**Kick-off: hand-cranked tortilla roller**

Small taquerias and keen home cooks want fresh corn tortillas faster than a flat press makes them, without a powered machine. We will make a table-top machine that rolls corn dough into a sheet, cuts rounds from it and releases them into the cook's hand. The left hand cranks and the right hand takes the rounds. We plan 1,500 a year.

**What it must do**
- Cut rounds of 127 mm, within 3 mm in every direction, to suit the usual warmers.
- Roll any thickness from 1.0 to 1.8 mm, set by hand.
- Make 300 rounds an hour at no more than 10 crank turns a minute.
- Turn at least half of each pass of the sheet into rounds; the scrap is rolled again.
- Need no more than 60 N at the handle. Stiff dough takes 4 N m in all to roll and pushes the rollers apart with up to 400 N.

**What it must stand**
- 150 N on the handle when someone leans on it or the dough jams.
- 100 N downward on the hopper.
- Damp dough, and a wipe with a wet cloth after each use. No dishwasher.

**Where it lives**
- It works at the left edge of a wooden table, where the handle may overhang. The buyer has 5 mm wood screws. The machine must come off the table without tools.
- The hopper and the cutter must come off for cleaning, also without tools.
- With the handle removed it must fit a shelf space 320 mm wide, 180 mm deep and 250 mm high.
- It may weigh 5 kg at most, since it is carried to the sink.

**Cost**
The factory cost should stay under 110 US dollars, with tooling written off over three years. Processes and suppliers are open.

**Design reasoning**

I start with what the hand can give. Rolling takes 4 N m. The 400 N between the rollers loads four bearings with 200 N each; at a friction of 0.1 on a 7 mm radius that adds 0.1 × 800 × 0.007 = 0.56 N m. With 60 N allowed, the crank must be at least 76 mm long. I take 95 mm, which needs 48 N. The roller axes stand 127 mm above the table, so the thick grip passes about 18 mm above table level. That is too little for knuckles, so the crank runs outside the base and hangs over the table's edge.

**One round for each turn of the cutter**

The cutter can be a separate hand tool or a rotary one running on a roller. Only the rotary one leaves the left hand on the crank. Its edge is a 127 mm circle wrapped round a cylinder, and it must roll on the front roller without slip. The rollers are 64.5 mm across. Geared 1 : 1, a cutter turn would use 203 mm of sheet, and with a sheet 136 mm wide only 46% would become rounds. With 26 teeth on the roller and 20 on the cutter, the cutting radius is 32.25 × 20/26 = 24.81 mm and a turn uses 156 mm. The yield is then 12,670 / (136 × 156) = 60%. One round takes 0.77 of a crank turn, so 300 an hour need 3.9 turns a minute, and the crank can drive a roller directly.

Two sprung hooks lift the cutter's shaft against the roller, with 18 N on the left and 23 N on the right. The hooks sit 104 and 82 mm from the middle of the sheet, so the two forces balance about it. An 8 mm wide bridge carries the cutter on the roller between rounds. Pressing the hooks' lips frees it.

**Changing the thickness without losing the mesh**

One roller must move. If the front one did, the cutter's mesh and the front stripping wire would move too. So the front roller runs in fixed bores, and the rear one in two blocks that slide in windows in the uprights. The dough pushes the blocks against winged M6 screws, locked by wing nuts. The windows allow gaps from 0.7 to 2.0 mm.

The gears must stay in mesh throughout. With module 2, 32 teeth give a contact ratio of only 0.65 at a 1.8 mm gap, and 33 teeth touch bottom at 1.0 mm. Module 2.5 with 26 teeth has the depth: the ratio is still 1.07 at 2.0 mm. The gears are 6061 bar, hobbed and cross-pinned.

**Rollers and shafts**

The rollers are turned from aluminium tube with a 52 mm bore, pressed onto turned end plugs. Solid bar would fill 258 mm of bore between the plugs and add about 1.3 kg, which breaks the 5 kg limit. The rear roller is 137 mm long and runs between the hopper's cheeks; the front one is 165 mm long, and the cheeks follow it with an arc.

The shafts are C45 steel, with 14 mm journals in bought bronze bushes. The crank screws onto the drive shaft with a right-hand M12 × 1.5 thread that work tightens. With 150 N at mid-grip, the thread root carries 150 × 63 mm = 9.5 N m in bending and 14.3 N m in torsion. The torque also tightens the thread, which pulls on the root with up to 9 kN. Together that is about 235 MPa; normalised C45 yields at about 340 MPa. A steel washer spreads the shoulder's thrust over the cast hub.

**Getting the dough off the rollers**

A scraper blade would need an edge as true as the roller, along its whole length. A taut wire lays itself against the roller, so I use 0.35 mm stainless spring wire instead. One wire lies against the rear roller just under the gap, so that the sheet stays on the front roller. The other slants across the front roller beyond the cutter and peels each round from its left side to its right. At 60 N the wire carries 620 MPa; friction round its guides raises that to an estimated 100 N, or 1,040 MPa, at the front tensioner. Both are well below the 2,000 MPa or so that stainless spring wire bears. A bent steel bracket reaches round the gears to anchor the front wire on the left, and a steel arm guides it on the right.

**A hopper that lifts off**

The hopper must not rest on anything that turns. Forks in its front prongs stand on two 6 mm pins in the uprights, and a third pin in a slot keeps it from tipping. The left pin is loaded 42 mm from its upright. If someone presses 100 N on the left end of the rim, which overhangs that pin, the pin takes about 110 N and sees 110 × 42 / 21.2 = 218 MPa; cold-drawn pin steel yields above 300 MPa. The forks and slot lean 7 degrees forward, so the rear wire comes up through the gap with the hopper.

**The frame and the table**

A one-piece frame would not let me put in rollers already pressed on their shafts, because the front bores are closed. So there are two uprights and a base, screwed and set in line with spring pins. Screwing the base straight to the table would need a tool every time it is cleaned. Instead a small plate, held by two of the buyer's 5 mm wood screws, stays on the table with an M10 stud, and a wing nut draws the base's rim down. Pegs on the plate stand between ribs under the base.

The base, uprights, hopper, cutter, mounting plate and crank are A356, gravity die cast. Iron has 2.7 times the density, and with well over a kilogram of castings it would pass 5 kg. The cost aim settles the process: pressure dies are too dear to write off over 4,500 machines, and milling from solid costs too much for each piece. Gravity dies ask for draft, fillets, walls of about 4 to 6 mm and 1 to 2 mm of stock where I machine. Each upright gets its bush seat, pin seat and window in one set-up, so that the shafts lie parallel. Bushes, pins, screws, wing nuts and wire are standard bought parts.

**Putting it together**

Bushes and seat pins go into the uprights and blocks, and the retainer springs onto their arbors. Plugs, tubes and shafts are pressed together and the gears pinned. The left upright goes on the base, both rollers go in together in mesh, and the right upright closes the frame. Then come the gap screws, the bracket, arm and front wire, the cutter, the hopper and the crank.

**Check against the brief**

- Round of 127 ± 3 mm: met by the cutter's edge, 127 mm both ways to the middle of a 1.2 mm land, but not yet shown for the round. How far the dough shrinks is to be tested, and the edge resized to suit.
- Rounds released into the hand: not shown; the wire's peeling is to be tested with soft and stiff dough.
- Thickness of 1.0 to 1.8 mm: met, 0.7 to 2.0 mm. The two screws are separate, so the cook must turn them alike.
- 300 an hour at 10 turns a minute: met by the gearing, 3.9 turns. Whether stiff dough passes fast enough through the guard that the hopper still needs is to be tested.
- Half the sheet: met, 60%.
- 60 N at the handle: met by calculation, 48 N.
- 150 N on the handle: the crank carries about 65 MPa, where even as-cast A356 yields at about 90, and the shaft about 235 MPa; a load test is to confirm it. This load also twists the machine with 150 × 0.192 = 29 N m. Rim friction holds about 27 N m at 1 kN on the stud, so the base may creep until its ribs meet the pegs.
- 100 N on the hopper: met at the pins, 218 MPa in the left one at worst.
- Damp dough and wiping: to be tested on the bare aluminium. The stripping wires are stainless: music wire is stronger, but can rust if left wet, and a wet cloth after each use would leave it so. The bare steel spring pins, plain pins and crank washer can rust too and must become stainless; the blackened shafts rely on oil.
- Hopper, cutter and machine off without tools: met.
- Shelf space: met, 280 × 157 × 225 mm with the crank off. Unscrewing the crank means holding the rollers still, which may be hard after heavy cranking; to be tested, and a lock for the rollers has to be worked out.
- 5 kg: met as drawn, about 4.3 kg estimated; that leaves 0.7 kg for the missing cover and guard.
- 110 dollars: not costed; parts, labour and tooling have to be added up before release. Gravity dies, bar and tube stock and standard bought parts serve it.

Safety for the fingers is missed: there is no guard over the gears or the rollers, and both can draw in fingers. The gears need a fixed cover that still lets the cutter out, and the hopper a guard that passes dough but keeps fingers from the gap; its openings and its height above the rollers have to be worked out, within the shelf space and the 5 kg. For the cover it has to be worked out how it clears the front wire's bracket, the hopper's tension block and the rear gear, which moves with the gap.

Some weak spots stay open. There is no ratchet. Turning the crank backward under load can unscrew it, so it needs a catch that a hand can free. The contact ratio has little to spare at the widest gap; the tolerances of teeth and bushes must still be reckoned in. The hopper seals only by its close fit, 0.6 mm at the front roller; a trial with soft dough must show whether that is close enough.

The model that follows doesn't yet have the gear cover or the hopper guard. Please hold back the release until both are in it.

design.py (build123d, millimetres) builds the pieces and their assembly, and ends with product, the parts list, where each made piece names the folder of its shop programs. Part 1 of 2:

FILE: design.py
"""Hand-cranked tortilla roller. x runs along the rollers from the middle of the sheet, y to the rear, z up from the table."""
from math import acos, atan2, cos, degrees, hypot, pi, radians, sin, tan

from build123d import *


# Rollers
ROUND_D = 127
ROLLER_D, AXIS_Z, FRONT_Y = 64.5, 127, -33
GAP, GAP_MIN, GAP_MAX = 1.5, 0.7, 2
REAR_Y = FRONT_Y + ROLLER_D + GAP
FRONT_L, FRONT_CHAMFER, REAR_L = 165, (3, 3), 137
REAR_CHAMFER = (2, 0.3)  # long and deep: a slope that the rear wire leaves without a sharp edge
COLLAR_D, REAR_HUB_D, SHAFT_D = 46, 20, 14
TUBE_BORE, PLUG_D, PLUG_L, PLUG_TIGHT = 52, 54, 11, 0.09
SHAFT_BAR, SHAFT_PLAY, KNURL_TIGHT, END_PLAY = 16, 0.05, 0.06, 0.3
BUSH_D, BUSH_L, BUSH_FLANGE_D, BUSH_FLANGE = 16, 17, 22, 1  # wrapped flanged bush 14 x 16 x 17

# Uprights: depths run outward from the inner face
FRAME_X, FRAME_HALF = -11, 103.5
UPRIGHT_T, WEB_T, RIM_T, DRAFT = 13, 4, 5, 2
UPRIGHT_FRONT, UPRIGHT_BACK, UPRIGHT_TOP, TOP_R = -22, 15, 176, 14
TOP_Y, POCKET_TOP = (UPRIGHT_FRONT + UPRIGHT_BACK) / 2, UPRIGHT_TOP - 8
BOSS_D, BOSS_IN, BOSS_OUT, RIB_H = 25, 3.5, 16.5, 12
FORK_BACK, FORK_H, GAP_SCREW_L = 54, 34, 25
WING_POSE = 80
BLOCK_W, BLOCK_R, BLOCK_PLAY, BLOCK_FLANGE_D, WINDOW_R = 22, 4, 0.1, 39, 3.5
WINDOW_Y, WINDOW_L = FRONT_Y + ROLLER_D + (GAP_MIN + GAP_MAX) / 2, BLOCK_W + GAP_MAX - GAP_MIN
FOOT_W, FOOT_T, FOOT_L = 18, 9, 71
FOOT_SCREW_DEPTH, FOOT_SCREW_PITCH, FOOT_PIN_PITCH, FOOT_PIN_D, FOOT_PIN_L = 8.5, 26, 46, 4, 20
STOCK, CAST_PLAY = 1, 0.5  # left on cast faces that are machined; room beside those that are not
LEFT_STOP, RIGHT_STOP = (FRAME_X + side * (FRAME_HALF - BOSS_IN - BUSH_FLANGE - END_PLAY) for side in (-1, 1))

# Base and mounting plate
BASE_Y, BASE_W, BASE_DEPTH, NOSE_W = 10, 248, 148, 178
PAD_Z, PAD_W, PAD_L = 22, 24, 80
LIP_Z, LIP_W, LIP_SLOPE, FLOOR_Z, BASE_WALL = 19.5, 12, 55, 16, 5
RECESS_Z = FLOOR_Z - BASE_WALL
PLATE_W, PLATE_L, PLATE_T, PLATE_BOSS_D = 110, 70, 5, 30
PLATE_TOP = RECESS_Z - CAST_PLAY  # boss and pegs stop short of the base, so that the wing nut draws its rim onto the table
PEG_D, PEG_PITCH, TABLE_SCREW_PITCH, WOOD_SCREW_HEAD, STUD_HEAD = 7, (98, 58), 70, 10, 7

# Gears: turned from bar and hobbed rather than cast with their teeth
MODULE, GEAR_TEETH, PINION_TEETH, BACKLASH = 2.5, 26, 20, 0.15
PINION_SHIFT = -0.17  # it meshes where the cutter's edge rolls on the roller
GEAR_W, GEAR_HUB_D, GEAR_HUB_L, GEAR_PIN_D = 8.5, 22, 7, 3
PINION_X, PINION_W, PINION_HUB_D, PINION_HUB_L, PINION_PIN_D = -101.5, 7, 12, 10, 2
TOOTH = 360 / GEAR_TEETH
GEAR_X = LEFT_STOP + GEAR_HUB_L + GEAR_W  # the gears' right faces
GEAR_PIN_X, PINION_PIN_X = LEFT_STOP + GEAR_HUB_L / 2, PINION_X + PINION_W + PINION_HUB_L / 2

# Cutter: centred on the sheet; its rim is the round, wrapped on the radius that rolls on the roller without slip
CUTTER_R, EDGE_W, CUTTER_POSE = ROLLER_D / 2 * PINION_TEETH / GEAR_TEETH, 1.2, 83
BRIDGE_W, BRIDGE_ANGLE, GATE_FLAT = 8, 67, 0.3  # carries the cutter on the roller from one round to the next
CORE = [(60, 6), (45, 6.3), (0, 7)]  # length from the middle, radius
RIM = [(59.5, 17.5, 135), (54, 10, 114), (43, 5, 62), (61.5, 2.5, 153), (65.4, 23, 151)]  # half length, radius and half angle: down the hollow, then up the outside
CUTTER_ANGLE, CUTTER_REACH = -94, ROLLER_D / 2 + CUTTER_R + 0.03  # round the front roller from the gap
CUTTER_Y, CUTTER_Z = FRONT_Y + CUTTER_REACH * cos(radians(CUTTER_ANGLE)), AXIS_Z + CUTTER_REACH * sin(radians(CUTTER_ANGLE))
CUTTER_SHAFT_D, CUTTER_SHAFT_L, GROOVE_D, GROOVE_W = 6, 204, 5, 3

# Retainer springs: the left hook lifts with 18 N and the right with 23 N, which balance about the cutter's middle
WIRE_D, HOOK_RISE, TIP_L = 2.5, 50, 1
LIP_R, LIP_ANGLE, LIP_L = 5, 70, 9  # leads the shaft in, and a fingertip on it frees the cutter
COILS, COIL_R, COIL_PITCH, TAIL_L, PRELOAD = 3, 7, 2.9, 18, {-1: -15, 1: -19}  # free, each coil is wound so many degrees less than it sits, so its hook presses up
ARBOR_D, ARBOR_L, ARBOR_Y, ARBOR_Z, TAIL_PEG_D = 10, 12, -1, 88, 6
COIL_Y, COIL_Z = ARBOR_Y, ARBOR_Z - COIL_R + (WIRE_D + ARBOR_D) / 2  # the coil hangs on its arbor
HOOK_R = (GROOVE_D + WIRE_D) / 2 + 0.03
LEG_L = (hypot(COIL_Y - CUTTER_Y, COIL_Z - CUTTER_Z) ** 2 - (COIL_R + HOOK_R) ** 2) ** 0.5
LEG_SLOPE = degrees(atan2(COIL_Z - CUTTER_Z, COIL_Y - CUTTER_Y) + atan2(COIL_R + HOOK_R, LEG_L))
HOOK_ANGLE = LEG_SLOPE + HOOK_RISE
TAIL_PEG_Y, TAIL_PEG_Z, _ = Vector(COIL_Y, COIL_Z) + Vector(TAIL_L - 4, COIL_R + (WIRE_D + TAIL_PEG_D) / 2 - 0.03).rotate(Axis.Z, LEG_SLOPE)
TAIL_OFF = WIRE_D / 2 + 0.1  # from the upright's inner face
HOOK_OFF = TAIL_OFF + COILS * COIL_PITCH

# Crank and grip
CRANK_X, CRANK_R, CRANK_POSE = -140, 95, 83
CRANK_HUB_D, CRANK_HUB_L, CRANK_EYE_D, CRANK_EYE_L = 22, 17, 16, 12
CRANK_T, CRANK_W_HUB, CRANK_W_EYE = 9, 16, 13
CRANK_THREAD, CRANK_PITCH, CRANK_THREAD_L, CRANK_SINK_D = 12, 1.5, 19, 13
CRANK_WASHER_D, CRANK_WASHER_T, CRANK_SEAT_D = 18, 2, 18.2  # a steel washer, sunk in the cast hub, spreads the shoulder's thrust
GRIP_Y, GRIP_Z = REAR_Y + CRANK_R * cos(radians(CRANK_POSE)), AXIS_Z + CRANK_R * sin(radians(CRANK_POSE))
GRIP_L = 101
GRIP_FORM = [(11, 0), (13.5, 2.5, 4), (13.5, 8, 3), (11.4, 11.5, 8), (11.2, 30, 150), (14.4, 68, 200), (13.9, GRIP_L - 4.5, 12), (8, GRIP_L)]  # radius, length from the crank, rounding
GRIP_BORE, GRIP_PLAY, GRIP_SINK_D, GRIP_SINK, SPINDLE_D, SPINDLE_SEAT_D, SPINDLE_TAP_L = 10.5, 0.4, 13, 2.5, 10, 9, 14
SPINDLE_L = GRIP_L - GRIP_SINK + 2 * GRIP_PLAY

# Hopper
HOPPER_TOP, HOPPER_FRONT, HOPPER_BACK, HOPPER_HALF, HOPPER_NOSE_R = 221, -52, 57, 83, 20
MOUTH_HALF, MOUTH_BACK, CHEEK_HALF, WALL_BACK, WALL_BOTTOM, FLANGE_T = 69.8, 40, 77, 46, 173, 6
HOPPER_DRAFT, ARC_PLAY, RECESS_PLAY, THROAT_Z = 1, 0.6, 1.2, 143
LUG_HALF, LUG_FRONT, LUG_TOP = 63.5, 29.5, 183
EAR_X, EAR_R, GUIDE_W = -85.5, 6, 10
PRONG_Z, REAR_PRONG_Z, PRONG_BACK, PRONG_WIRE_ANGLE = 87, 112, 53, 14
LIFT_ANGLE = PRONG_WIRE_ANGLE / 2  # the hopper lifts off leaning forward, which takes its wire straight through the gap
PRONG_GROOVE, PRONG_GROOVE_D = (2.4, 117.8), 3  # open to the front; its top lies behind the rear roller's face at every gap
# The hopper stands clear of all that turns: its prongs on two seat pins, its own pin in a slot of the right upright
PIN_D, PIN_HOLE, SLOT_W = 6, 5.97, 6.2
SEAT_Y, SEAT_Z, SEAT_END, SEAT_BOSS_D, SEAT_PIN_L = 12, 93, 70, 14, {-1: 55, 1: 35}
HOPPER_PIN_L, HOPPER_PIN_Z, FORK_T, TIE_Z, TIE_DEPTH = 20, 166, 6, 152, 5.5
HOPPER_PIN_X = FRAME_X + FRAME_HALF - END_PLAY - HOPPER_PIN_L
STOP_COLLAR_D, STOP_COLLAR_L = 12, 8  # DIN 705
STOP_COLLAR_X = (HOPPER_TOP - FLANGE_T - SEAT_Z) * tan(radians(HOPPER_DRAFT)) - CHEEK_HALF - END_PLAY  # endways it floats between this and its pin's tip

# Stripping wires of stainless spring wire, drawn to about 60 N, and their tensioners
STRING_D, STRING_HOLE, BALL_D, BALL_L = 0.35, 1.5, 4, 3.5
WIRE_ANGLE, WIRE_SLANT = 48, 0.38  # forward from the front roller's bottom at its middle, and degrees more for each mm to the right
STRIP_T, STRIP_H, STRIP_BEND_R = 3, 10, 3
BRACKET_Z, BRACKET_SCREWS, ANCHOR_Y = 95, (-25, -13), -41
BRACKET_X = FRAME_X - FRAME_HALF - UPRIGHT_T - STRIP_T / 2
BRACKET_PATH = [(BRACKET_X, -7), (BRACKET_X, -39), (-112, -39), (-112, -71), (-87, -71), (-87, -37)]  # the strip's middle
ARM_ROOT, ARM_SPLAY = -14, 6  # the arm leaves its seat here and leans outward, past the boss
ARM = Plane((BOSS_OUT, ARM_ROOT, AXIS_Z), z_dir=Vector(1, 0).rotate(Axis.Z, ARM_SPLAY), x_dir=Vector(0, 1).rotate(Axis.Z, ARM_SPLAY))  # its inner face, on the right upright
ARM_FRONT, ARM_BACK, ARM_EYE, ARM_SCREWS = -56, 28, -51.5, (10, 23)  # along the arm from its root
EYE_D, EYE_R, PROP_D, PROP_HOLE, PROP_L = 2, 2, 4, 3.97, 6
ARM_PROP = -(PROP_L - STRIP_T) / tan(radians(ARM_SPLAY)) - PROP_D / 2  # a pin props the arm on the boss against the wire's pull
KNOB_D, KNOB_T, KNOB_GROOVE_D, KNOB_BORE, SLEEVE_D, SLEEVE_L = 12, 3.5, 10, 6.1, 6, 4  # the knob turns on a sleeve
KNOB_WRAP, KNOB_MID = (KNOB_GROOVE_D + STRING_D) / 2, STRIP_T + SLEEVE_L / 2
TENSION_L, TENSION_W, TENSION_H, TENSION_SCREW_AT, TENSION_WIRE_AT, TENSION_HOLE, WIRE_SINK_D = 18, 12, 8, 5, 12, 5.5, 2.5
RISE_DEPTH, TENSION_Y, _ = ARM.from_local_coords((ARM_SCREWS[0] + KNOB_WRAP, 0, KNOB_MID))  # the front wire rises plumb from the knob into its block
TENSION_DEPTH = RISE_DEPTH - TENSION_WIRE_AT + TENSION_SCREW_AT
HOPPER_BLOCK_Z, FRAME_BLOCK_Z, TENSION_LUG = 162, 144, 18.5
RIB_X = -EAR_X - TENSION_SCREW_AT - CAST_PLAY  # the hopper's ribs, under the rim
TIE_X = RIB_X - (HOPPER_TOP - FLANGE_T - TIE_Z) * tan(radians(HOPPER_DRAFT))
PRONG_WIRE = (REAR_Y - (ROLLER_D + STRING_D) / 2 * cos(radians(PRONG_WIRE_ANGLE)), AXIS_Z - (ROLLER_D + STRING_D) / 2 * sin(radians(PRONG_WIRE_ANGLE)))

LOW = (Align.CENTER, Align.CENTER, Align.MIN)
HIGH = (Align.CENTER, Align.CENTER, Align.MAX)


def outline(*corners):
    """A face from corners (u, v) or (u, v, radius)."""
    with BuildLine() as line:
        FilletPolyline([c[:2] for c in corners], radius=[c[2] if len(c) == 3 else 0 for c in corners], close=True)
    face = Face(line.wire())
    return face if face.normal_at().Z > 0 else -face


def drafted(plane, face, length, draft=DRAFT):
    """The face drawn along the plane's normal, or against it if length is negative, and narrowing."""
    return Solid.extrude_taper(plane * (face if length > 0 else -face), plane.z_dir * length, draft)


def turned(half_section):
    """A solid about Z from corners (radius, z)."""
    with BuildPart() as part:
        with BuildSketch(Plane.XZ):
            Polygon(*half_section, align=None)
        revolve(axis=Axis.Z)
    return part.part


def make_base(cast=False):
    with BuildPart() as base:
        nose, waist = (NOSE_W / 2, BASE_DEPTH / 2), (BASE_W / 2 - 13, PAD_L / 2 - 5)
        corners = [(sx * x, sy * y, 15) for sx, sy in ((1, 1), (-1, 1), (-1, -1), (1, -1)) for x, y in (waist, nose)[:: sx * sy]]
        tray = outline(*corners)
        extrude(tray, LIP_Z, taper=DRAFT)
        fillet(base.edges().group_by(Axis.Z)[-1], 3)
        with BuildSketch(Plane.XY.offset(FLOOR_Z)):
            add(tray)
            offset(amount=-LIP_W)
        extrude(amount=LIP_Z - FLOOR_Z + 1, taper=-LIP_SLOPE, mode=Mode.SUBTRACT)
        fillet(base.edges().filter_by_position(Axis.Z, FLOOR_Z - 0.1, FLOOR_Z + 0.1), 6)
        fillet(base.faces().sort_by(Axis.Z)[-1].inner_wires()[0].edges(), 4)
        with BuildPart() as pads:
            with BuildSketch():
                with GridLocations(BASE_W - PAD_W, 0, 2, 1):
                    RectangleRounded(PAD_W, PAD_L, 5)
            extrude(amount=PAD_Z + STOCK, taper=DRAFT)
            fillet(pads.edges().group_by(Axis.Z)[-1], 3)
        fillet(base.edges(Select.NEW).filter_by(lambda e: e.center().Z > 1), 2.5)
        with BuildSketch():  # hollow underside
            add(tray)
            offset(amount=-BASE_WALL - 1)
            RectangleRounded(BASE_W - 2 * (BASE_WALL - 1), PAD_L - 2 * BASE_WALL, 3)
        extrude(amount=RECESS_Z, taper=DRAFT, mode=Mode.SUBTRACT)
        with BuildSketch(Plane.XY.offset(RECESS_Z)):  # ribs that the plate's pegs stand between
            with GridLocations(PEG_PITCH[0] + PEG_D + BASE_WALL + 2 * CAST_PLAY, 0, 2, 1):
                SlotOverall(BASE_DEPTH - 30, BASE_WALL, rotation=90)
        extrude(amount=PLATE_T + 1 - RECESS_Z, taper=DRAFT)
        fillet(base.edges().filter_by_position(Axis.Z, RECESS_Z - 0.1, RECESS_Z + 0.1), 1.5)
        if not cast:
            split(bisect_by=Plane.XY.offset(PAD_Z), keep=Keep.BOTTOM)
            with GridLocations(2 * (FRAME_HALF + FOOT_SCREW_DEPTH), FOOT_SCREW_PITCH, 2, 2):
                Hole(6.6 / 2, PAD_Z)
            with GridLocations(2 * (FRAME_HALF + FOOT_SCREW_DEPTH), FOOT_PIN_PITCH, 2, 2):  # pins set the uprights in line
                Hole(FOOT_PIN_D / 2, PAD_Z)
            Hole(11 / 2, PAD_Z)  # for the stud
    return base.part


def make_mounting_plate(cast=False):
    with BuildPart() as plate:
        with BuildSketch():
            RectangleRounded(PLATE_W, PLATE_L, 5)
        extrude(amount=PLATE_T, taper=DRAFT)
        with BuildSketch(Plane.XY.offset(PLATE_T)):
            Circle(PLATE_BOSS_D / 2)
        extrude(amount=PLATE_TOP - PLATE_T + STOCK * cast, taper=10)
        fillet(plate.edges(Select.LAST).filter_by(GeomType.CIRCLE).sort_by(Axis.Z)[0], 3)
        with BuildSketch(Plane.XY.offset(PLATE_T)):
            with GridLocations(*PEG_PITCH, 2, 2):
                Circle(PEG_D / 2)
        extrude(amount=PLATE_TOP - PLATE_T - 0.2, taper=DRAFT)
        with BuildSketch():  # pocket for the head of an M10 hexagon bolt, 16 across flats
            RegularPolygon(17.2 / 2, 6, major_radius=False)
        extrude(amount=STUD_HEAD, taper=DRAFT, mode=Mode.SUBTRACT)
        if not cast:
            Hole(10.5 / 2)
            with Locations((0, 0, PLATE_T)), GridLocations(TABLE_SCREW_PITCH, 0, 2, 1):
                CounterSinkHole(5.5 / 2, WOOD_SCREW_HEAD / 2, counter_sink_angle=90)  # for two 5 mm wood screws into the table
    return plate.part

def make_upright(side, cast=False):
    """side is 1 on the right and -1 on the left. The inner face is x = 0; y and z are the machine's."""
    front, back, leg_back, rim = UPRIGHT_FRONT, UPRIGHT_BACK, UPRIGHT_BACK + 6, RIM_T
    toe, heel, instep, sole = BASE_Y - FOOT_L / 2, BASE_Y + FOOT_L / 2, PAD_Z + FOOT_T, PAD_Z - 2 * STOCK
    fork_top, fork_bottom, fork_back, rib_top, rib_bottom = AXIS_Z + FORK_H / 2, AXIS_Z - FORK_H / 2, FORK_BACK + 1.5 * STOCK, AXIS_Z + RIB_H / 2, AXIS_Z - RIB_H / 2
    guide_front, guide_back = (TENSION_Y + k * (TENSION_W / 2 + CAST_PLAY) for k in (-1, 1))
    seat = lambda y0, y1: [(y0, BRACKET_Z - 6, 3), (y1, BRACKET_Z - 6, 3), (y1, BRACKET_Z + 6, 3), (y0, BRACKET_Z + 6, 3)] * (side < 0)  # for the wire bracket
    patch = lambda y0, y1, z0, z1, r: outline((y0, z0, r), (y1, z0, r), (y1, z1, r), (y0, z1, r))
    with BuildPart() as upright:
        with BuildSketch(Plane.YZ):
            add(outline((toe, sole, 2), (toe, PAD_Z + 2, 2), (front, PAD_Z + 7, 8), *seat(front, front - 12),
                        (front, AXIS_Z - 11.5, 3), (FRONT_Y - 2, AXIS_Z - 11.5, 3), (FRONT_Y - 2, AXIS_Z + 11.5, 3), (front, AXIS_Z + 11.5, 3),
                        (front, UPRIGHT_TOP, TOP_R), (back, UPRIGHT_TOP, TOP_R), (back, fork_top, 5), (fork_back, fork_top, 7), (fork_back, fork_bottom, 7),
                        (leg_back, fork_bottom, 8), (leg_back, 75, 20), (heel, instep + 6, 10), (heel, sole, 2)))
        extrude(amount=UPRIGHT_T, taper=DRAFT)
        fillet(upright.faces().sort_by(Axis.X)[-1].edges(), 1.2)
        pin_boss = [(leg_back - rim, SEAT_Z + SEAT_BOSS_D / 2, 3), (SEAT_Y - SEAT_BOSS_D / 2, SEAT_Z + SEAT_BOSS_D / 2, 6),
                    (SEAT_Y - SEAT_BOSS_D / 2, SEAT_Z - SEAT_BOSS_D / 2, 6), (leg_back - rim, SEAT_Z - SEAT_BOSS_D / 2, 3)]
        pockets = [  # the outer side is hollowed above and below a rib
            (outline((front + rim, instep, 3), *seat(front + rim, BRACKET_SCREWS[1] + 5), (front + rim, rib_bottom - 1, 4), (leg_back - rim, rib_bottom - 1, 4),
                     *pin_boss, (leg_back - rim, 73, 20), (heel - rim, instep + 5, 4), (heel - rim, instep, 3)), WEB_T)]
        if side < 0:
            pockets.append((patch(front + rim, back - rim, rib_top + 1, POCKET_TOP, 8), WEB_T))
        else:  # the rear one guides the tension block
            pockets += [(patch(front + rim, guide_front - 4, rib_top + 1, POCKET_TOP - 2, 3.5), WEB_T),
                        (patch(guide_front, guide_back, rib_top + 1, POCKET_TOP, 2), TENSION_DEPTH - TENSION_SCREW_AT - 2 * CAST_PLAY)]
        for pocket, floor in pockets:
            add(drafted(Plane.YZ.offset(UPRIGHT_T), pocket, floor - UPRIGHT_T), mode=Mode.SUBTRACT)
            fillet(upright.faces(Select.LAST).sort_by(Axis.X)[0].edges(), 1.5)
        for pad, depth in ((patch(front, heel - 1, sole + 0.5, instep - 0.5, 2), FOOT_W), (patch(FRONT_Y, back + 2, rib_bottom, rib_top, 3), BOSS_OUT)):  # foot and rib
            add(drafted(Plane.YZ.offset(UPRIGHT_T - 2), pad, depth + 2 - UPRIGHT_T))
        bosses = [(FRONT_Y, AXIS_Z, BOSS_D, BOSS_OUT), (FRONT_Y, AXIS_Z, BOSS_D, -BOSS_IN - STOCK * cast),
                  (ARBOR_Y, ARBOR_Z, ARBOR_D, -ARBOR_L), (TAIL_PEG_Y, TAIL_PEG_Z, TAIL_PEG_D, -BOSS_IN)]  # arbor and peg of the retainer spring
        add([drafted(Plane.YZ, Pos(y, z) * Face(Wire.make_circle(d / 2)), height) for y, z, d, height in bosses])
        if side > 0:  # sloping seat for the wire arm, lug for the tension screw and pad for the hopper's pin
            with Locations(ARM):
                Box(2 * (back + 3 - ARM_ROOT), RIB_H + 1, FOOT_W, align=LOW, mode=Mode.SUBTRACT)
            with BuildPart():
                add(drafted(Plane.YZ, patch(guide_front, guide_back, POCKET_TOP, UPRIGHT_TOP + 2 * STOCK, 2), TENSION_LUG + 1))
                with BuildSketch():
                    with Locations((0, TENSION_Y)):
                        SlotOverall(2 * TENSION_LUG, TENSION_W + 2)
                extrude(amount=2 * UPRIGHT_TOP, mode=Mode.INTERSECT)
            add(drafted(Plane.YZ, patch(TOP_Y - 9, TOP_Y + 8, HOPPER_PIN_Z - 8, HOPPER_PIN_Z + 6, 3), -FORK_T))
        with BuildSketch(Plane.YZ):  # window for the bearing block
            with Locations((WINDOW_Y, AXIS_Z)):
                RectangleRounded(WINDOW_L - 3 * STOCK * cast, BLOCK_W - 3 * STOCK * cast, WINDOW_R)
        extrude(amount=UPRIGHT_T, taper=-DRAFT * cast, mode=Mode.SUBTRACT)
        if not cast:
            split(bisect_by=Plane.XY.offset(PAD_Z))
            split(bisect_by=Plane.XZ.offset(-FORK_BACK))
            with Locations(Plane.YZ):
                for y, z, d in [(FRONT_Y, AXIS_Z, BUSH_D), (ARBOR_Y, ARBOR_Z, 5), (SEAT_Y, SEAT_Z, PIN_HOLE)] + [(y, BRACKET_Z, 4) for y in BRACKET_SCREWS if side < 0]:
                    with Locations((y, z)):
                        Hole(d / 2, FOOT_W)
            for d, pitch in ((6, FOOT_SCREW_PITCH), (FOOT_PIN_D, FOOT_PIN_PITCH)):
                with Locations((FOOT_SCREW_DEPTH, BASE_Y, PAD_Z)), GridLocations(0, pitch, 1, 2):
                    Hole(d / 2, FOOT_T + 1)
            with Locations(Plane((UPRIGHT_T / 2, FORK_BACK, AXIS_Z), z_dir=(0, 1, 0))):  # gap screw
                Hole(6 / 2, FORK_BACK - WINDOW_Y)
            if side > 0:
                split(bisect_by=Plane.XY.offset(UPRIGHT_TOP), keep=Keep.BOTTOM)
                with Locations((TENSION_DEPTH, TENSION_Y, UPRIGHT_TOP)):
                    Hole(TENSION_HOLE / 2, UPRIGHT_TOP - POCKET_TOP + 1)
                with Locations(ARM), Locations([(at, 0) for at in ARM_SCREWS]):
                    Hole(4 / 2, FOOT_W)
                with BuildSketch(Plane.YZ):
                    with Locations(Pos(TOP_Y, HOPPER_PIN_Z) * Rot(0, 0, 90 + LIFT_ANGLE) * Pos(5, 0)):
                        SlotCenterToCenter(12, SLOT_W)
                extrude(amount=-FORK_T, mode=Mode.SUBTRACT)
    return upright.part if side > 0 else mirror(upright.part, Plane.YZ)


def make_roller(length, edge):
    with BuildPart() as roller:
        Cylinder(ROLLER_D / 2, length, align=LOW)
        chamfer(roller.edges().filter_by(GeomType.CIRCLE), *edge, reference=roller.faces().filter_by(GeomType.CYLINDER)[0])
        with Locations(roller.faces().filter_by(Plane.XY)):
            CounterBoreHole(TUBE_BORE / 2, PLUG_D / 2, PLUG_L)
    return roller.part


def make_plug(hub_d, hub_l):
    """z = 0 lies flush with the roller's end."""
    with BuildPart() as plug:
        Cylinder((PLUG_D + PLUG_TIGHT) / 2, PLUG_L, align=HIGH)
        chamfer(plug.edges().sort_by(Axis.Z)[0], 1)
        Cylinder(hub_d / 2, hub_l, align=LOW)
        chamfer(plug.edges().sort_by(Axis.Z)[-1], 0.5)
        Hole(SHAFT_D / 2)
    return plug.part


PLUGS = {"Left plug": (COLLAR_D, -GEAR_X - FRONT_L / 2), "Right plug": (COLLAR_D, RIGHT_STOP - FRONT_L / 2), "Rear plug": (REAR_HUB_D, RIGHT_STOP - REAR_L / 2)}


def shaft_end(roller_l, end):
    """Corners from the bar's shoulder over a plug's knurled seat and the journal to the end."""
    shoulder, seat, journal = roller_l / 2 - PLUG_L, (SHAFT_D + KNURL_TIGHT) / 2, (SHAFT_D - SHAFT_PLAY) / 2
    return [(SHAFT_BAR / 2, shoulder), (seat, shoulder), (seat, roller_l / 2 - 1), (journal, roller_l / 2), (journal, end - 0.5), (journal - 0.5, end)]


def shaft_ends(drive):
    """The left and the right end, each outward from the middle of the roller."""
    length = REAR_L if drive else FRONT_L
    left = shaft_end(length, FRAME_HALF + BOSS_OUT - FRAME_X - 0.5)
    if drive:  # right-hand M12 x 1.5, which runs out under the washer with no relief groove: cranking tightens it
        r, shoulder, tip = CRANK_THREAD / 2, -CRANK_X, CRANK_THREAD_L - CRANK_X
        left[-2:] = [(left[-2][0], shoulder), (r, shoulder), (r, tip - 1), (r - 1, tip)]
    return left, shaft_end(length, FRAME_X + FRAME_HALF + BOSS_OUT - 1)


def make_shaft(drive):
    """z runs to the left."""
    left, right = shaft_ends(drive)
    with BuildPart() as shaft:
        add(turned([(0, -right[-1][1]), *[(r, -z) for r, z in right[::-1]], *left, (0, left[-1][1])]))
        with Locations(Plane.YZ.shift_origin((0, 0, -GEAR_PIN_X))):
            Hole(GEAR_PIN_D / 2)
    return shaft.part


def make_bearing_block():
    with BuildPart() as block:
        Cylinder(BLOCK_FLANGE_D / 2, BOSS_IN, align=HIGH)
        chamfer(block.edges().sort_by(Axis.Z)[0], 1.5)
        with BuildSketch():
            RectangleRounded(BLOCK_W, BLOCK_W - BLOCK_PLAY, BLOCK_R)
        extrude(amount=UPRIGHT_T)
        Hole(BUSH_D / 2)
    return block.part


def make_gear(teeth, shift, width, hub_d, hub_l, bore, pin_d):
    """Involute teeth of 20 degrees; the first points along X."""
    pitch_r = MODULE * teeth / 2
    base_r, root_r, tip_r = pitch_r * cos(radians(20)), pitch_r + (shift - 1.25) * MODULE, pitch_r + (shift + 1) * MODULE
    involute = lambda r: tan(acos(base_r / r)) - acos(base_r / r)
    half = lambda r: ((pi / 2 + 2 * shift * tan(radians(20))) * MODULE - BACKLASH) / (2 * pitch_r) + involute(pitch_r) - involute(r)
    flank = [(r * cos(half(r)), r * sin(half(r))) for r in (base_r + (tip_r - base_r) * k / 5 for k in range(6))]
    with BuildSketch() as tooth:
        with BuildLine():
            Polyline((root_r - 1, 0), Vector(flank[0]) * ((root_r - 1) / base_r), flank[0])
            Spline(flank)
            RadiusArc(flank[-1], (tip_r, 0), tip_r)
            mirror(about=Plane.XZ)
        make_face()
    with BuildPart() as gear:
        with BuildSketch():
            Circle(root_r)
            with PolarLocations(0, teeth):
                add(tooth.sketch)
        extrude(amount=width)
        Cylinder(hub_d / 2, width + hub_l, align=LOW)
        Hole(bore / 2)
        with Locations(Plane.YZ.shift_origin((0, 0, width + hub_l / 2))):  # cross pin
            Hole(pin_d / 2)
    return gear.part


GEARS = {"Roller gear": (GEAR_TEETH, 0, GEAR_W, GEAR_HUB_D, GEAR_HUB_L, SHAFT_D, GEAR_PIN_D),
         "Pinion": (PINION_TEETH, PINION_SHIFT, PINION_W, PINION_HUB_D, PINION_HUB_L, CUTTER_SHAFT_D, PINION_PIN_D)}


def wrapped(half_length, radius, half_angle):
    """An ellipse wrapped about X from the top down both sides."""
    turns = [2 * pi * k / 48 for k in range(48)]
    points = [(half_length * cos(t), radius * sin(half_angle * sin(t)), radius * cos(half_angle * sin(t))) for t in turns]
    return Edge.make_spline(points, periodic=True, parameters=list(range(49)))


def cutter_body():
    """The core, its bevelled rim and the bridge between the rim's ends, all a little proud of the cutting radius."""
    inner, outer = (wrapped(r, CUTTER_R + 0.5, r / CUTTER_R) for r in (ROUND_D / 2 - EDGE_W / 4, ROUND_D / 2 + EDGE_W / 4))
    bevel, blend, inner_root, outer_root, outer_bevel = (wrapped(half_length, radius, radians(half_angle)) for half_length, radius, half_angle in RIM)
    hollow = Shell.make_loft([Wire(curve) for curve in (inner, bevel, blend, inner_root)]).face()
    flanks = [Face.make_surface_from_curves(a, b) for a, b in ((inner_root, outer_root), (outer_root, outer_bevel), (outer_bevel, outer), (outer, inner))]
    with BuildPart() as body:
        with BuildSketch():
            Polygon((0, 0), (CORE[0][0], 0), *CORE, align=None)
            mirror(about=Plane.YZ)
        revolve(axis=Axis.X)
        add(Solid(Shell([hollow, *flanks])).fix())
        with BuildSketch(Plane.XZ.rotated((-BRIDGE_ANGLE / 2, 0, 0))):
            with Locations((0, -CUTTER_R - 0.4)):
                Rectangle(BRIDGE_W, CUTTER_R - CUTTER_SHAFT_D / 2 - 1, align=LOW[1:])
        revolve(axis=Axis.X, revolution_arc=BRIDGE_ANGLE)
    return body.part


def make_cutter():
    with BuildPart() as cutter:
        add(cutter_body())
        Cylinder(CUTTER_R, 2 * ROUND_D, rotation=(0, 90, 0), mode=Mode.INTERSECT)
        Cylinder(CUTTER_SHAFT_D / 2, 2 * ROUND_D, rotation=(0, 90, 0), mode=Mode.SUBTRACT)
        split(bisect_by=Plane.XY.offset(GATE_FLAT - CUTTER_R))
    return cutter.part


def make_cutter_shaft():
    """z runs to the right from the middle of the frame."""
    with BuildPart() as shaft:
        Cylinder(CUTTER_SHAFT_D / 2, CUTTER_SHAFT_L)
        chamfer(shaft.edges().filter_by(GeomType.CIRCLE), 0.5)
        with BuildSketch(Plane.XZ):
            with Locations((GROOVE_D / 2 + 1, 0)), GridLocations(0, 2 * (FRAME_HALF - HOOK_OFF), 1, 2):
                Rectangle(2, GROOVE_W)
        revolve(axis=Axis.Z, mode=Mode.SUBTRACT)
        with Locations(Plane.YZ.shift_origin((0, 0, PINION_PIN_X - FRAME_X))):
            Hole(PINION_PIN_D / 2)
    return shaft.part


def make_retainer(side):
    """A torsion spring about Z: its tail points along +X, its leg along -X ends in the hook and its lip."""
    with BuildPart() as spring:
        with BuildLine() as path:
            wire = Line((TAIL_L, COIL_R, -side * TAIL_OFF), (0, COIL_R, -side * TAIL_OFF))
            for _ in range(8 * COILS):
                wire = TangentArc(wire @ 1, (wire @ 1 - (0, 0, side * COIL_PITCH / 8)).rotate(Axis.Z, 45), tangent=wire % 1)
            wire = Line(wire @ 1, wire @ 1 - (LEG_L, 0, 0))
            wire = TangentArc(wire @ 1, wire @ 1 + Vector(0, HOOK_R) - Vector(0, HOOK_R).rotate(Axis.Z, -HOOK_ANGLE), tangent=wire % 1)
            wire = Line(wire @ 1, wire @ 1 + wire % 1 * TIP_L)
            wire = JernArc(wire @ 1, wire % 1, LIP_R, LIP_ANGLE)
            Line(wire @ 1, wire @ 1 + wire % 1 * LIP_L)
        with BuildSketch(Plane((TAIL_L, COIL_R, -side * TAIL_OFF), z_dir=(-1, 0, 0))):
            Circle(WIRE_D / 2)
        sweep(path=path.wire())
    return spring.part


def make_crank(cast=False):
    with BuildPart() as crank:
        with BuildSketch():
            Polygon((0, -CRANK_W_HUB / 2), (CRANK_R, -CRANK_W_EYE / 2), (CRANK_R, CRANK_W_EYE / 2), (0, CRANK_W_HUB / 2), align=None)
        extrude(amount=CRANK_T, taper=DRAFT)
        fillet(crank.edges().group_by(Axis.Z)[-1].sort_by(SortBy.LENGTH)[-2:], 1.5)
        for x, d, length, blend in ((0, CRANK_HUB_D, CRANK_HUB_L, 4), (CRANK_R, CRANK_EYE_D, CRANK_EYE_L, 1.4)):
            with BuildSketch():
                with Locations((x, 0)):
                    Circle(d / 2)
            extrude(amount=length, taper=DRAFT)
            fillet(crank.edges(Select.NEW).filter_by(lambda e: e.center().Z > 1), blend)
            fillet(crank.edges().filter_by_position(Axis.Z, length - 0.1, length + 0.1).filter_by(GeomType.CIRCLE), 1.5)
        if not cast:
            Cylinder(CRANK_SEAT_D / 2, CRANK_WASHER_T, align=LOW, mode=Mode.SUBTRACT)
            with Locations(Pos(0, 0, CRANK_WASHER_T) * Rot(180, 0, 0)):
                CounterSinkHole(CRANK_THREAD / 2, CRANK_SINK_D / 2, counter_sink_angle=90)
            with Locations((CRANK_R, 0)):
                Hole(SPINDLE_SEAT_D / 2)
    return crank.part


def make_grip():
    with BuildPart() as grip:
        with BuildSketch(Plane.XZ):
            add(outline((0, 0), *GRIP_FORM, (0, GRIP_L)))
        revolve(axis=Axis.Z)
        with Locations((0, 0, GRIP_L)):
            CounterBoreHole(GRIP_BORE / 2, GRIP_SINK_D / 2, GRIP_SINK)
    return grip.part


def make_spindle():
    """The shoulder is z = 0; the knurled seat that is pressed into the crank points to +z."""
    with BuildPart() as spindle:
        Cylinder(SPINDLE_D / 2, SPINDLE_L, align=HIGH)
        Cylinder((SPINDLE_SEAT_D + KNURL_TIGHT) / 2, CRANK_EYE_L, align=LOW)
        chamfer(spindle.edges().sort_by(Axis.Z)[-1], 0.5)
        with Locations((0, 0, -SPINDLE_L)):
            Cylinder(6 / 2, SPINDLE_TAP_L, align=LOW, mode=Mode.SUBTRACT)
            Cylinder(5 / 2, SPINDLE_TAP_L + 4, align=LOW, mode=Mode.SUBTRACT)
    return spindle.part

def hopper_underside():
    """All that the hopper clears from below: the room outside its walls, the rollers, and the notches for the hubs."""
    lean, far, low, under = tan(radians(HOPPER_DRAFT)), 110, PRONG_Z - 20, HOPPER_TOP - FLANGE_T
    front_r, notch, across = ROLLER_D / 2 + ARC_PLAY, REAR_HUB_D / 2 + RECESS_PLAY, Vector(1, 0).rotate(Axis.Z, LIFT_ANGLE)
    tangent = Vector(FRONT_Y, AXIS_Z) + front_r * across  # from here down the prong's edge runs along the lift
    with BuildPart() as recess:  # for the rear roller's ends
        with BuildSketch(Plane.YZ):
            with Locations((WINDOW_Y, AXIS_Z)):
                Circle(ROLLER_D / 2 + RECESS_PLAY)
            add(outline((FRONT_Y, low), (far, low), (far, THROAT_Z), (FRONT_Y, THROAT_Z)))
        extrude(amount=far, both=True)
        with BuildSketch(Plane.XY.offset(low)):
            Rectangle(REAR_L + 1 + 2 * lean * (AXIS_Z + ROLLER_D / 2 - low), 3 * far)
        extrude(amount=under - low, taper=HOPPER_DRAFT, mode=Mode.INTERSECT)
    with BuildPart() as room:
        with BuildSketch(Plane.YZ):  # under and behind the rim
            add(outline((HOPPER_FRONT + FLANGE_T, under, HOPPER_NOSE_R - FLANGE_T), (far, under), (far, low), (HOPPER_FRONT + FLANGE_T - lean * (under - low), low)))
        extrude(amount=far, both=True)
        inner, back = REAR_L / 2, PRONG_BACK
        right = [(CHEEK_HALF, -far), (CHEEK_HALF, TOP_Y - GUIDE_W), (RIB_X, TOP_Y - GUIDE_W / 2 - 1), (RIB_X, TOP_Y + GUIDE_W / 2 + 1), (CHEEK_HALF, TOP_Y + GUIDE_W),
                 (CHEEK_HALF, back, 3.5), (inner, back, 3.5), (inner - 1, WALL_BACK, 2)]  # ribs for the block, the pin and the rear prong
        walls = outline(*right, *[(-x, *rest) for x, *rest in right[::-1]])
        add(drafted(Plane.XY.offset(under), walls, low - under, HOPPER_DRAFT), mode=Mode.SUBTRACT)
        fillet(room.edges(Select.NEW).filter_by(lambda e: e.center().Z > low + 1), 1.5)
        with BuildSketch(Plane.XZ.offset(4 - LUG_FRONT)):  # opening under the rear wall
            add(outline((LUG_HALF + 0.7, THROAT_Z - 5), (LUG_HALF, WALL_BOTTOM, 7), (-LUG_HALF, WALL_BOTTOM, 7), (-LUG_HALF - 0.7, THROAT_Z - 5)))
        extrude(amount=LUG_FRONT - 4 - far)
        with BuildSketch(Plane.YZ):  # arc over the front roller
            with Locations((FRONT_Y, AXIS_Z)):
                Circle(front_r)
            add(outline((-far, low), (-far, AXIS_Z + 20), (FRONT_Y, AXIS_Z + 20), (tangent.X, tangent.Y), (tangent.X + (tangent.Y - PRONG_Z) * tan(radians(LIFT_ANGLE)), PRONG_Z, 1.5),
                        (WINDOW_Y - notch - 1.5, PRONG_Z, 1.5), (WINDOW_Y - notch, AXIS_Z + notch, 8), (WINDOW_Y + notch, AXIS_Z + notch, 8),
                        (WINDOW_Y + notch + 2.5, REAR_PRONG_Z, 2), (far, REAR_PRONG_Z), (far, low)))
        extrude(amount=far, both=True)
        add(recess.part)
    return room.part


def make_hopper(cast=False):
    with BuildPart() as lug:  # keeps the dough off the rear roller's end
        with BuildSketch(Plane.XY.offset(THROAT_Z)):
            add(outline((LUG_HALF - 3, LUG_FRONT), (MOUTH_HALF + 2, LUG_FRONT), (MOUTH_HALF + 2, WALL_BACK - 2), (LUG_HALF - 3, WALL_BACK - 2)))
        extrude(amount=LUG_TOP + 5 - THROAT_Z, taper=HOPPER_DRAFT)
        split(bisect_by=Plane((MOUTH_HALF, 0, LUG_TOP), z_dir=(-2, 0, 1)), keep=Keep.BOTTOM)
        mirror(about=Plane.YZ)
    with BuildPart() as hopper:
        with BuildSketch(Plane.XY.offset(PRONG_Z - 2)):
            spread = (HOPPER_TOP - PRONG_Z + 2) * tan(radians(HOPPER_DRAFT))
            x, front, back = HOPPER_HALF + spread, HOPPER_FRONT - spread, HOPPER_BACK + spread
            add(outline((-x, front), (x, front), (x, back, 15), (-x, back, 15)))
        extrude(amount=HOPPER_TOP - PRONG_Z + 2, taper=HOPPER_DRAFT)
        fillet(hopper.edges().group_by(Axis.Z)[-1].sort_by(Axis.Y)[0], HOPPER_NOSE_R)
        fillet(hopper.edges().group_by(Axis.Z)[-1].sort_by(Axis.Y)[-1], 3.5)
        mouth = outline((-MOUTH_HALF, 2 * HOPPER_FRONT), (MOUTH_HALF, 2 * HOPPER_FRONT), (MOUTH_HALF, MOUTH_BACK, 9), (-MOUTH_HALF, MOUTH_BACK, 9))
        add(drafted(Plane.XY.offset(HOPPER_TOP + 1), mouth, PRONG_Z - 5 - HOPPER_TOP, HOPPER_DRAFT), mode=Mode.SUBTRACT)
        fillet(hopper.edges().group_by(Axis.Z)[-1].sort_by_distance((0, MOUTH_BACK, HOPPER_TOP))[0], 4)
        with BuildPart():  # ear for the tension screw
            with BuildSketch(Plane.XY.offset(HOPPER_TOP - FLANGE_T)):
                with Locations((EAR_X, TOP_Y)):
                    add(outline((8, -EAR_R - 10), (8, EAR_R + 10), (-EAR_R - 3.5, 0, EAR_R)))
            extrude(amount=FLANGE_T, taper=DRAFT)
        add(lug.part)
        add(hopper_underside(), mode=Mode.SUBTRACT)
        if not cast:
            with Locations((EAR_X, TOP_Y, HOPPER_TOP)):
                Hole(TENSION_HOLE / 2, FLANGE_T + 1)
            with Locations(Plane.YZ.shift_origin((0, *PRONG_GROOVE))):
                Hole(PRONG_GROOVE_D / 2, HOPPER_HALF)
            with Locations(Pos(0, SEAT_Y, SEAT_Z) * Rot(LIFT_ANGLE, 0, 0) * Pos(0, 0, PIN_D / 2)):  # forks for the seat pins
                Box(2 * HOPPER_HALF, SLOT_W, 2 * PIN_D, align=HIGH, mode=Mode.SUBTRACT)
            with Locations(Plane.YZ.shift_origin((0, TOP_Y, HOPPER_PIN_Z)).offset(HOPPER_PIN_X)):
                Cylinder(PIN_HOLE / 2, HOPPER_PIN_L, align=LOW, mode=Mode.SUBTRACT)
            with Locations(Plane.YZ.shift_origin((0, TOP_Y, TIE_Z)).offset(TIE_X)):  # for the screw that holds the wire's fixed end
                Hole(3 / 2, TIE_DEPTH)
    return hopper.part


def make_wire_bracket():
    """z = 0 is the strip's lower edge; x and y are the machine's."""
    with BuildPart() as bracket:
        with BuildSketch():
            with BuildLine():
                FilletPolyline(BRACKET_PATH, radius=STRIP_BEND_R + STRIP_T / 2)
            trace(line_width=STRIP_T)
        extrude(amount=STRIP_H)
        for (x, y), d in [((BRACKET_PATH[0][0], y), 4.5) for y in BRACKET_SCREWS] + [((BRACKET_PATH[-1][0], ANCHOR_Y), STRING_HOLE)]:
            with Locations(Plane((x, y, STRIP_H / 2), z_dir=(1, 0, 0))):
                Cylinder(d / 2, STRIP_T, mode=Mode.SUBTRACT)
    return bracket.part


def make_wire_arm():
    """x runs to the rear from the arm's root, z outward."""
    with BuildPart() as arm:
        with BuildSketch():
            with Locations(((ARM_FRONT + ARM_BACK) / 2, 0)):
                RectangleRounded(ARM_BACK - ARM_FRONT, STRIP_H, 1.5)
        extrude(amount=STRIP_T)
        with Locations((ARM_EYE, 0)):
            Hole(EYE_D / 2)
        fillet(arm.edges(Select.LAST).filter_by(GeomType.CIRCLE).sort_by(Axis.Z)[-1], EYE_R)  # the wire slides over this
        with Locations((ARM_PROP, 0)):
            Hole(PROP_HOLE / 2)
        with Locations([(at, 0) for at in ARM_SCREWS]):
            Hole(4.5 / 2)
    return arm.part


def make_guide_knob():
    with BuildPart() as knob:
        Cylinder(KNOB_D / 2, KNOB_T, align=LOW)
        with BuildSketch(Plane.XZ):
            with Locations((KNOB_GROOVE_D / 2 + 1, KNOB_T / 2)):
                Rectangle(2, 1.5)
        revolve(axis=Axis.Z, mode=Mode.SUBTRACT)
        Hole(KNOB_BORE / 2)
    return knob.part


def make_tension_block():
    """The tension screw runs along Z; the wire comes up through its hole and is clamped under the head of a screw in the far end."""
    with BuildPart() as block:
        with Locations((TENSION_L / 2 - TENSION_SCREW_AT, 0)):
            Box(TENSION_L, TENSION_W, TENSION_H, align=LOW)
        Hole(5 / 2)
        with Locations((TENSION_WIRE_AT - TENSION_SCREW_AT, 0, TENSION_H)):
            CounterSinkHole(STRING_HOLE / 2, WIRE_SINK_D / 2, counter_sink_angle=90)
        with Locations(Plane((TENSION_L - TENSION_SCREW_AT, 0, TENSION_H / 2), z_dir=(1, 0, 0))):
            Hole(3 / 2, TENSION_L - TENSION_WIRE_AT + 1)
    return block.part


# Bought parts
def make_pan_screw(d, length):
    head_d, head_h = {3: (5.6, 2.4), 4: (8, 3.1), 5: (9.5, 3.7)}[d]
    with BuildPart() as screw:
        Cylinder(head_d / 2, head_h, align=LOW)
        fillet(screw.edges().sort_by(Axis.Z)[-1], 0.65 * head_h)
        Cylinder(d / 2, length, align=HIGH)
        with Locations((0, 0, head_h)):
            for turn in (0, 90):
                Box(0.9 * d, 0.2 * d, head_h, rotation=(0, 0, turn), mode=Mode.SUBTRACT)
    return screw.part


def make_cap_screw(length):
    with BuildPart() as screw:
        Cylinder(5, 6, align=LOW)
        Cylinder(3, length, align=HIGH)
        with BuildSketch(Plane.XY.offset(6)):
            RegularPolygon(2.5, 6, major_radius=False)
        extrude(amount=-3.3, mode=Mode.SUBTRACT)
    return screw.part


def make_hexagon(d, flats, height, length=0):
    """A bolt, or with no length a nut."""
    with BuildPart() as hexagon:
        with BuildSketch():
            RegularPolygon(flats / 2, 6, major_radius=False)
        extrude(amount=height)
        Cone(flats / 2 + 1.7 * height, flats / 2 - 0.2, height, align=LOW, mode=Mode.INTERSECT)
        Cylinder(d / 2, length, align=HIGH) if length else Hole(d / 2)
    return hexagon.part


def make_winged(d, size, length=0):
    """A wing screw, or with no length a wing nut."""
    with BuildPart() as winged:
        Cone(size, 0.8 * size, 1.3 * size, align=LOW)
        with BuildSketch(Plane.XZ):
            add(outline(*[tuple(size * v for v in corner) for corner in ((0.6, 0.3), (0.95, 0.4), (2.1, 1.3, 1), (2.6, 2.6, 0.35), (1.5, 2.6, 0.4), (1, 1.25), (0.6, 1.25))]))
            mirror(about=Plane.YZ)
        extrude(amount=0.2 * size, both=True)
        Cylinder(d / 2, length, align=HIGH) if length else Hole(d / 2)
    return winged.part


def make_ring(bore, outside, length):
    return turned([(bore / 2, 0), (outside / 2, 0), (outside / 2, length), (bore / 2, length)])


def make_pin(d, length):
    with BuildPart() as pin:
        Cylinder(d / 2, length, align=LOW)
    return pin.part


def make_stop_collar():
    with BuildPart() as collar:
        add(make_ring(PIN_D + 0.02, STOP_COLLAR_D, STOP_COLLAR_L))
        with Locations(Plane.YZ.shift_origin((0, 0, STOP_COLLAR_L / 2))):
            Cylinder(4 / 2, STOP_COLLAR_D, align=LOW, mode=Mode.SUBTRACT)
    return collar.part


def make_set_screw(d, length):
    with BuildPart() as screw:
        Cylinder(d / 2, length, align=HIGH)
        with BuildSketch():
            RegularPolygon(d / 4, 6, major_radius=False)
        extrude(amount=-length / 2, mode=Mode.SUBTRACT)
    return screw.part


def make_ball_end():
    r, bore = BALL_D / 2, STRING_D / 2
    return turned([(bore, 0), (r, 0), (r, 1), (r - 0.6, BALL_L / 2), (r, BALL_L - 1), (r, BALL_L), (bore, BALL_L)])


def make_bush():
    r, tight = SHAFT_D / 2, BUSH_D / 2 + 0.02
    return turned([(r, -BUSH_FLANGE), (BUSH_FLANGE_D / 2, -BUSH_FLANGE), (BUSH_FLANGE_D / 2, 0), (tight, 0), (tight, BUSH_L - BUSH_FLANGE), (r, BUSH_L - BUSH_FLANGE)])


def along_x(x, y, z, way=1, turn=0):
    """A piece's Z points to the right (way 1) or the left (-1); its X points to the rear, raised by turn."""
    return Plane((x, y, z), (0, cos(radians(turn)), sin(radians(turn))), (way, 0, 0)).location


def along_y(x, y, turn=0):
    return Pos(x, y, AXIS_Z) * Rot(-90, 0, 0) * Rot(0, 0, turn)


def out(side, depth=0):
    """x at this depth outward from an upright's inner face."""
    return FRAME_X + side * (FRAME_HALF + depth)


if __name__ == "__main__":
    SIDES, ROLLERS = (-1, 1), (FRONT_Y, REAR_Y)
    gear, rear_plug, block, bush, tension_block = make_gear(*GEARS["Roller gear"]), make_plug(*PLUGS["Rear plug"]), make_bearing_block(), make_bush(), make_tension_block()
    strip_screw, clamp_screw = make_pan_screw(4, 12), make_pan_screw(3, 5)
    on_base, cutter_turn, eye_x = Pos(FRAME_X, BASE_Y), CUTTER_ANGLE + 180, CRANK_X - CRANK_EYE_L
    turns = {FRONT_Y: CUTTER_ANGLE + 10.5 * TOOTH, REAR_Y: -CUTTER_ANGLE - 3 * TOOTH}  # a tooth stands in a gap at each mesh
    tension_x, anchor_x, on_arm = out(1, TENSION_DEPTH), BRACKET_PATH[-1][0] - STRIP_T / 2, Pos(out(1), 0, 0) * ARM.location
    tensioners = [Pos(EAR_X, TOP_Y, HOPPER_BLOCK_Z) * Rot(0, 0, 180), Pos(tension_x, TENSION_Y, FRAME_BLOCK_Z)]
    assembly = Compound(children=[
        on_base * make_base(),  # Base
        on_base * make_mounting_plate(),  # Mounting plate
        on_base * Pos(0, 0, STUD_HEAD) * Rot(180, 0, 0) * make_hexagon(10, 16, 6.4, 25),  # Stud
        on_base * Pos(0, 0, FLOOR_Z) * make_ring(10.5, 20, 2),  # Mounting washer
        on_base * Pos(0, 0, FLOOR_Z + 2) * make_winged(10, 10),  # Mounting nut
        Pos(out(-1), 0, 0) * make_upright(-1),  # Left upright
        Pos(out(1), 0, 0) * make_upright(1),  # Right upright
        *[Pos(out(s, FOOT_SCREW_DEPTH), BASE_Y + k * FOOT_SCREW_PITCH / 2, RECESS_Z) * Rot(180, 0, 0) * make_cap_screw(20) for s in SIDES for k in SIDES],  # Foot screw
        *[Pos(out(s, FOOT_SCREW_DEPTH), BASE_Y + k * FOOT_PIN_PITCH / 2, RECESS_Z) * make_ring(2.4, FOOT_PIN_D, FOOT_PIN_L) for s in SIDES for k in SIDES],  # Foot pin
        along_x(-SEAT_END, SEAT_Y, SEAT_Z, -1) * make_pin(PIN_D, SEAT_PIN_L[-1]),  # Left seat pin
        along_x(SEAT_END, SEAT_Y, SEAT_Z) * make_pin(PIN_D, SEAT_PIN_L[1]),  # Right seat pin
        along_x(STOP_COLLAR_X, SEAT_Y, SEAT_Z, -1) * make_stop_collar(),  # Stop collar
        Pos(STOP_COLLAR_X - STOP_COLLAR_L / 2, SEAT_Y + PIN_D / 2 + 5, SEAT_Z) * Rot(-90, 0, 0) * make_set_screw(4, 5),  # Collar screw
        *[along_x(out(s), REAR_Y, AXIS_Z, s) * block for s in SIDES],  # Bearing block
        *[along_x(out(s, -BOSS_IN), y, AXIS_Z, s) * bush for y in ROLLERS for s in SIDES],  # Bush
        *[along_y(out(s, UPRIGHT_T / 2), REAR_Y + BLOCK_W / 2 + GAP_SCREW_L, WING_POSE) * make_winged(6, 5.2, GAP_SCREW_L) for s in SIDES],  # Gap screw
        *[along_y(out(s, UPRIGHT_T / 2), FORK_BACK, WING_POSE) * make_winged(6, 6) for s in SIDES],  # Locknut
        along_x(-FRONT_L / 2, FRONT_Y, AXIS_Z) * make_roller(FRONT_L, FRONT_CHAMFER),  # Front roller
        along_x(-FRONT_L / 2, FRONT_Y, AXIS_Z, -1) * make_plug(*PLUGS["Left plug"]),  # Left plug
        along_x(FRONT_L / 2, FRONT_Y, AXIS_Z) * make_plug(*PLUGS["Right plug"]),  # Right plug
        along_x(0, FRONT_Y, AXIS_Z, -1, turns[FRONT_Y]) * make_shaft(False),  # Front shaft
        along_x(-REAR_L / 2, REAR_Y, AXIS_Z) * make_roller(REAR_L, REAR_CHAMFER),  # Rear roller
        *[along_x(s * REAR_L / 2, REAR_Y, AXIS_Z, s) * rear_plug for s in SIDES],  # Rear plug
        along_x(0, REAR_Y, AXIS_Z, -1, turns[REAR_Y]) * make_shaft(True),  # Drive shaft
        *[along_x(GEAR_X, y, AXIS_Z, -1, turns[y]) * gear for y in ROLLERS],  # Roller gear
        *[along_x(GEAR_PIN_X, y, AXIS_Z, -1, turns[y]) * Rot(0, 90, 0) * Pos(0, 0, -GEAR_HUB_D / 2) * make_ring(1.8, GEAR_PIN_D, GEAR_HUB_D) for y in ROLLERS],  # Gear pin
        along_x(CRANK_X, REAR_Y, AXIS_Z, -1) * make_ring(CRANK_THREAD + 0.1, CRANK_WASHER_D, CRANK_WASHER_T),  # Crank washer
        along_x(CRANK_X, REAR_Y, AXIS_Z, -1, CRANK_POSE) * make_crank(),  # Crank
        along_x(eye_x, GRIP_Y, GRIP_Z) * make_spindle(),  # Spindle
        along_x(eye_x - GRIP_PLAY, GRIP_Y, GRIP_Z, -1) * make_grip(),  # Grip
        along_x(eye_x - SPINDLE_L, GRIP_Y, GRIP_Z, -1) * make_ring(6.4, 12, 1.6),  # Grip washer
        along_x(eye_x - SPINDLE_L - 1.6, GRIP_Y, GRIP_Z, -1) * make_hexagon(6, 10, 4, 12),  # Grip screw
        Pos(0, CUTTER_Y, CUTTER_Z) * Rot(CUTTER_POSE, 0, 0) * make_cutter(),  # Cutter
        along_x(FRAME_X, CUTTER_Y, CUTTER_Z, 1, cutter_turn) * make_cutter_shaft(),  # Cutter shaft
        along_x(PINION_X, CUTTER_Y, CUTTER_Z, 1, cutter_turn) * make_gear(*GEARS["Pinion"]),  # Pinion
        along_x(PINION_PIN_X, CUTTER_Y, CUTTER_Z, 1, cutter_turn) * Rot(0, 90, 0) * Pos(0, 0, -6) * make_ring(1.2, PINION_PIN_D, 12),  # Pinion pin
        along_x(out(-1), COIL_Y, COIL_Z, 1, LEG_SLOPE) * make_retainer(-1),  # Left retainer

        along_x(out(1), COIL_Y, COIL_Z, 1, LEG_SLOPE) * make_retainer(1),  # Right retainer
        *[along_x(out(s, -ARBOR_L), ARBOR_Y, ARBOR_Z, -s) * make_ring(5.3, 15, 1.2) for s in SIDES],  # Retainer washer
        *[along_x(out(s, -ARBOR_L - 1.2), ARBOR_Y, ARBOR_Z, -s) * make_pan_screw(5, 12) for s in SIDES],  # Retainer screw
        make_hopper(),  # Hopper
        along_x(HOPPER_PIN_X, TOP_Y, HOPPER_PIN_Z) * make_pin(PIN_D, HOPPER_PIN_L),  # Hopper pin
        Pos(0, 0, BRACKET_Z - STRIP_H / 2) * make_wire_bracket(),  # Wire bracket
        on_arm * make_wire_arm(),  # Wire arm
        on_arm * Pos(ARM_PROP, 0, STRIP_T - PROP_L) * make_pin(PROP_D, PROP_L),  # Arm pin
        on_arm * Pos(ARM_SCREWS[0], 0, STRIP_T) * make_ring(4.2, SLEEVE_D, SLEEVE_L),  # Knob sleeve
        on_arm * Pos(ARM_SCREWS[0], 0, KNOB_MID - KNOB_T / 2) * make_guide_knob(),  # Guide knob
        *[along_x(out(-1, UPRIGHT_T + STRIP_T), y, BRACKET_Z, -1) * strip_screw for y in BRACKET_SCREWS],  # Strip screw
        on_arm * Pos(ARM_SCREWS[1], 0, STRIP_T) * strip_screw,  # Strip screw
        on_arm * Pos(ARM_SCREWS[0], 0, STRIP_T + SLEEVE_L) * make_pan_screw(4, 16),  # Knob screw
        *[place * tension_block for place in tensioners],  # Tension block
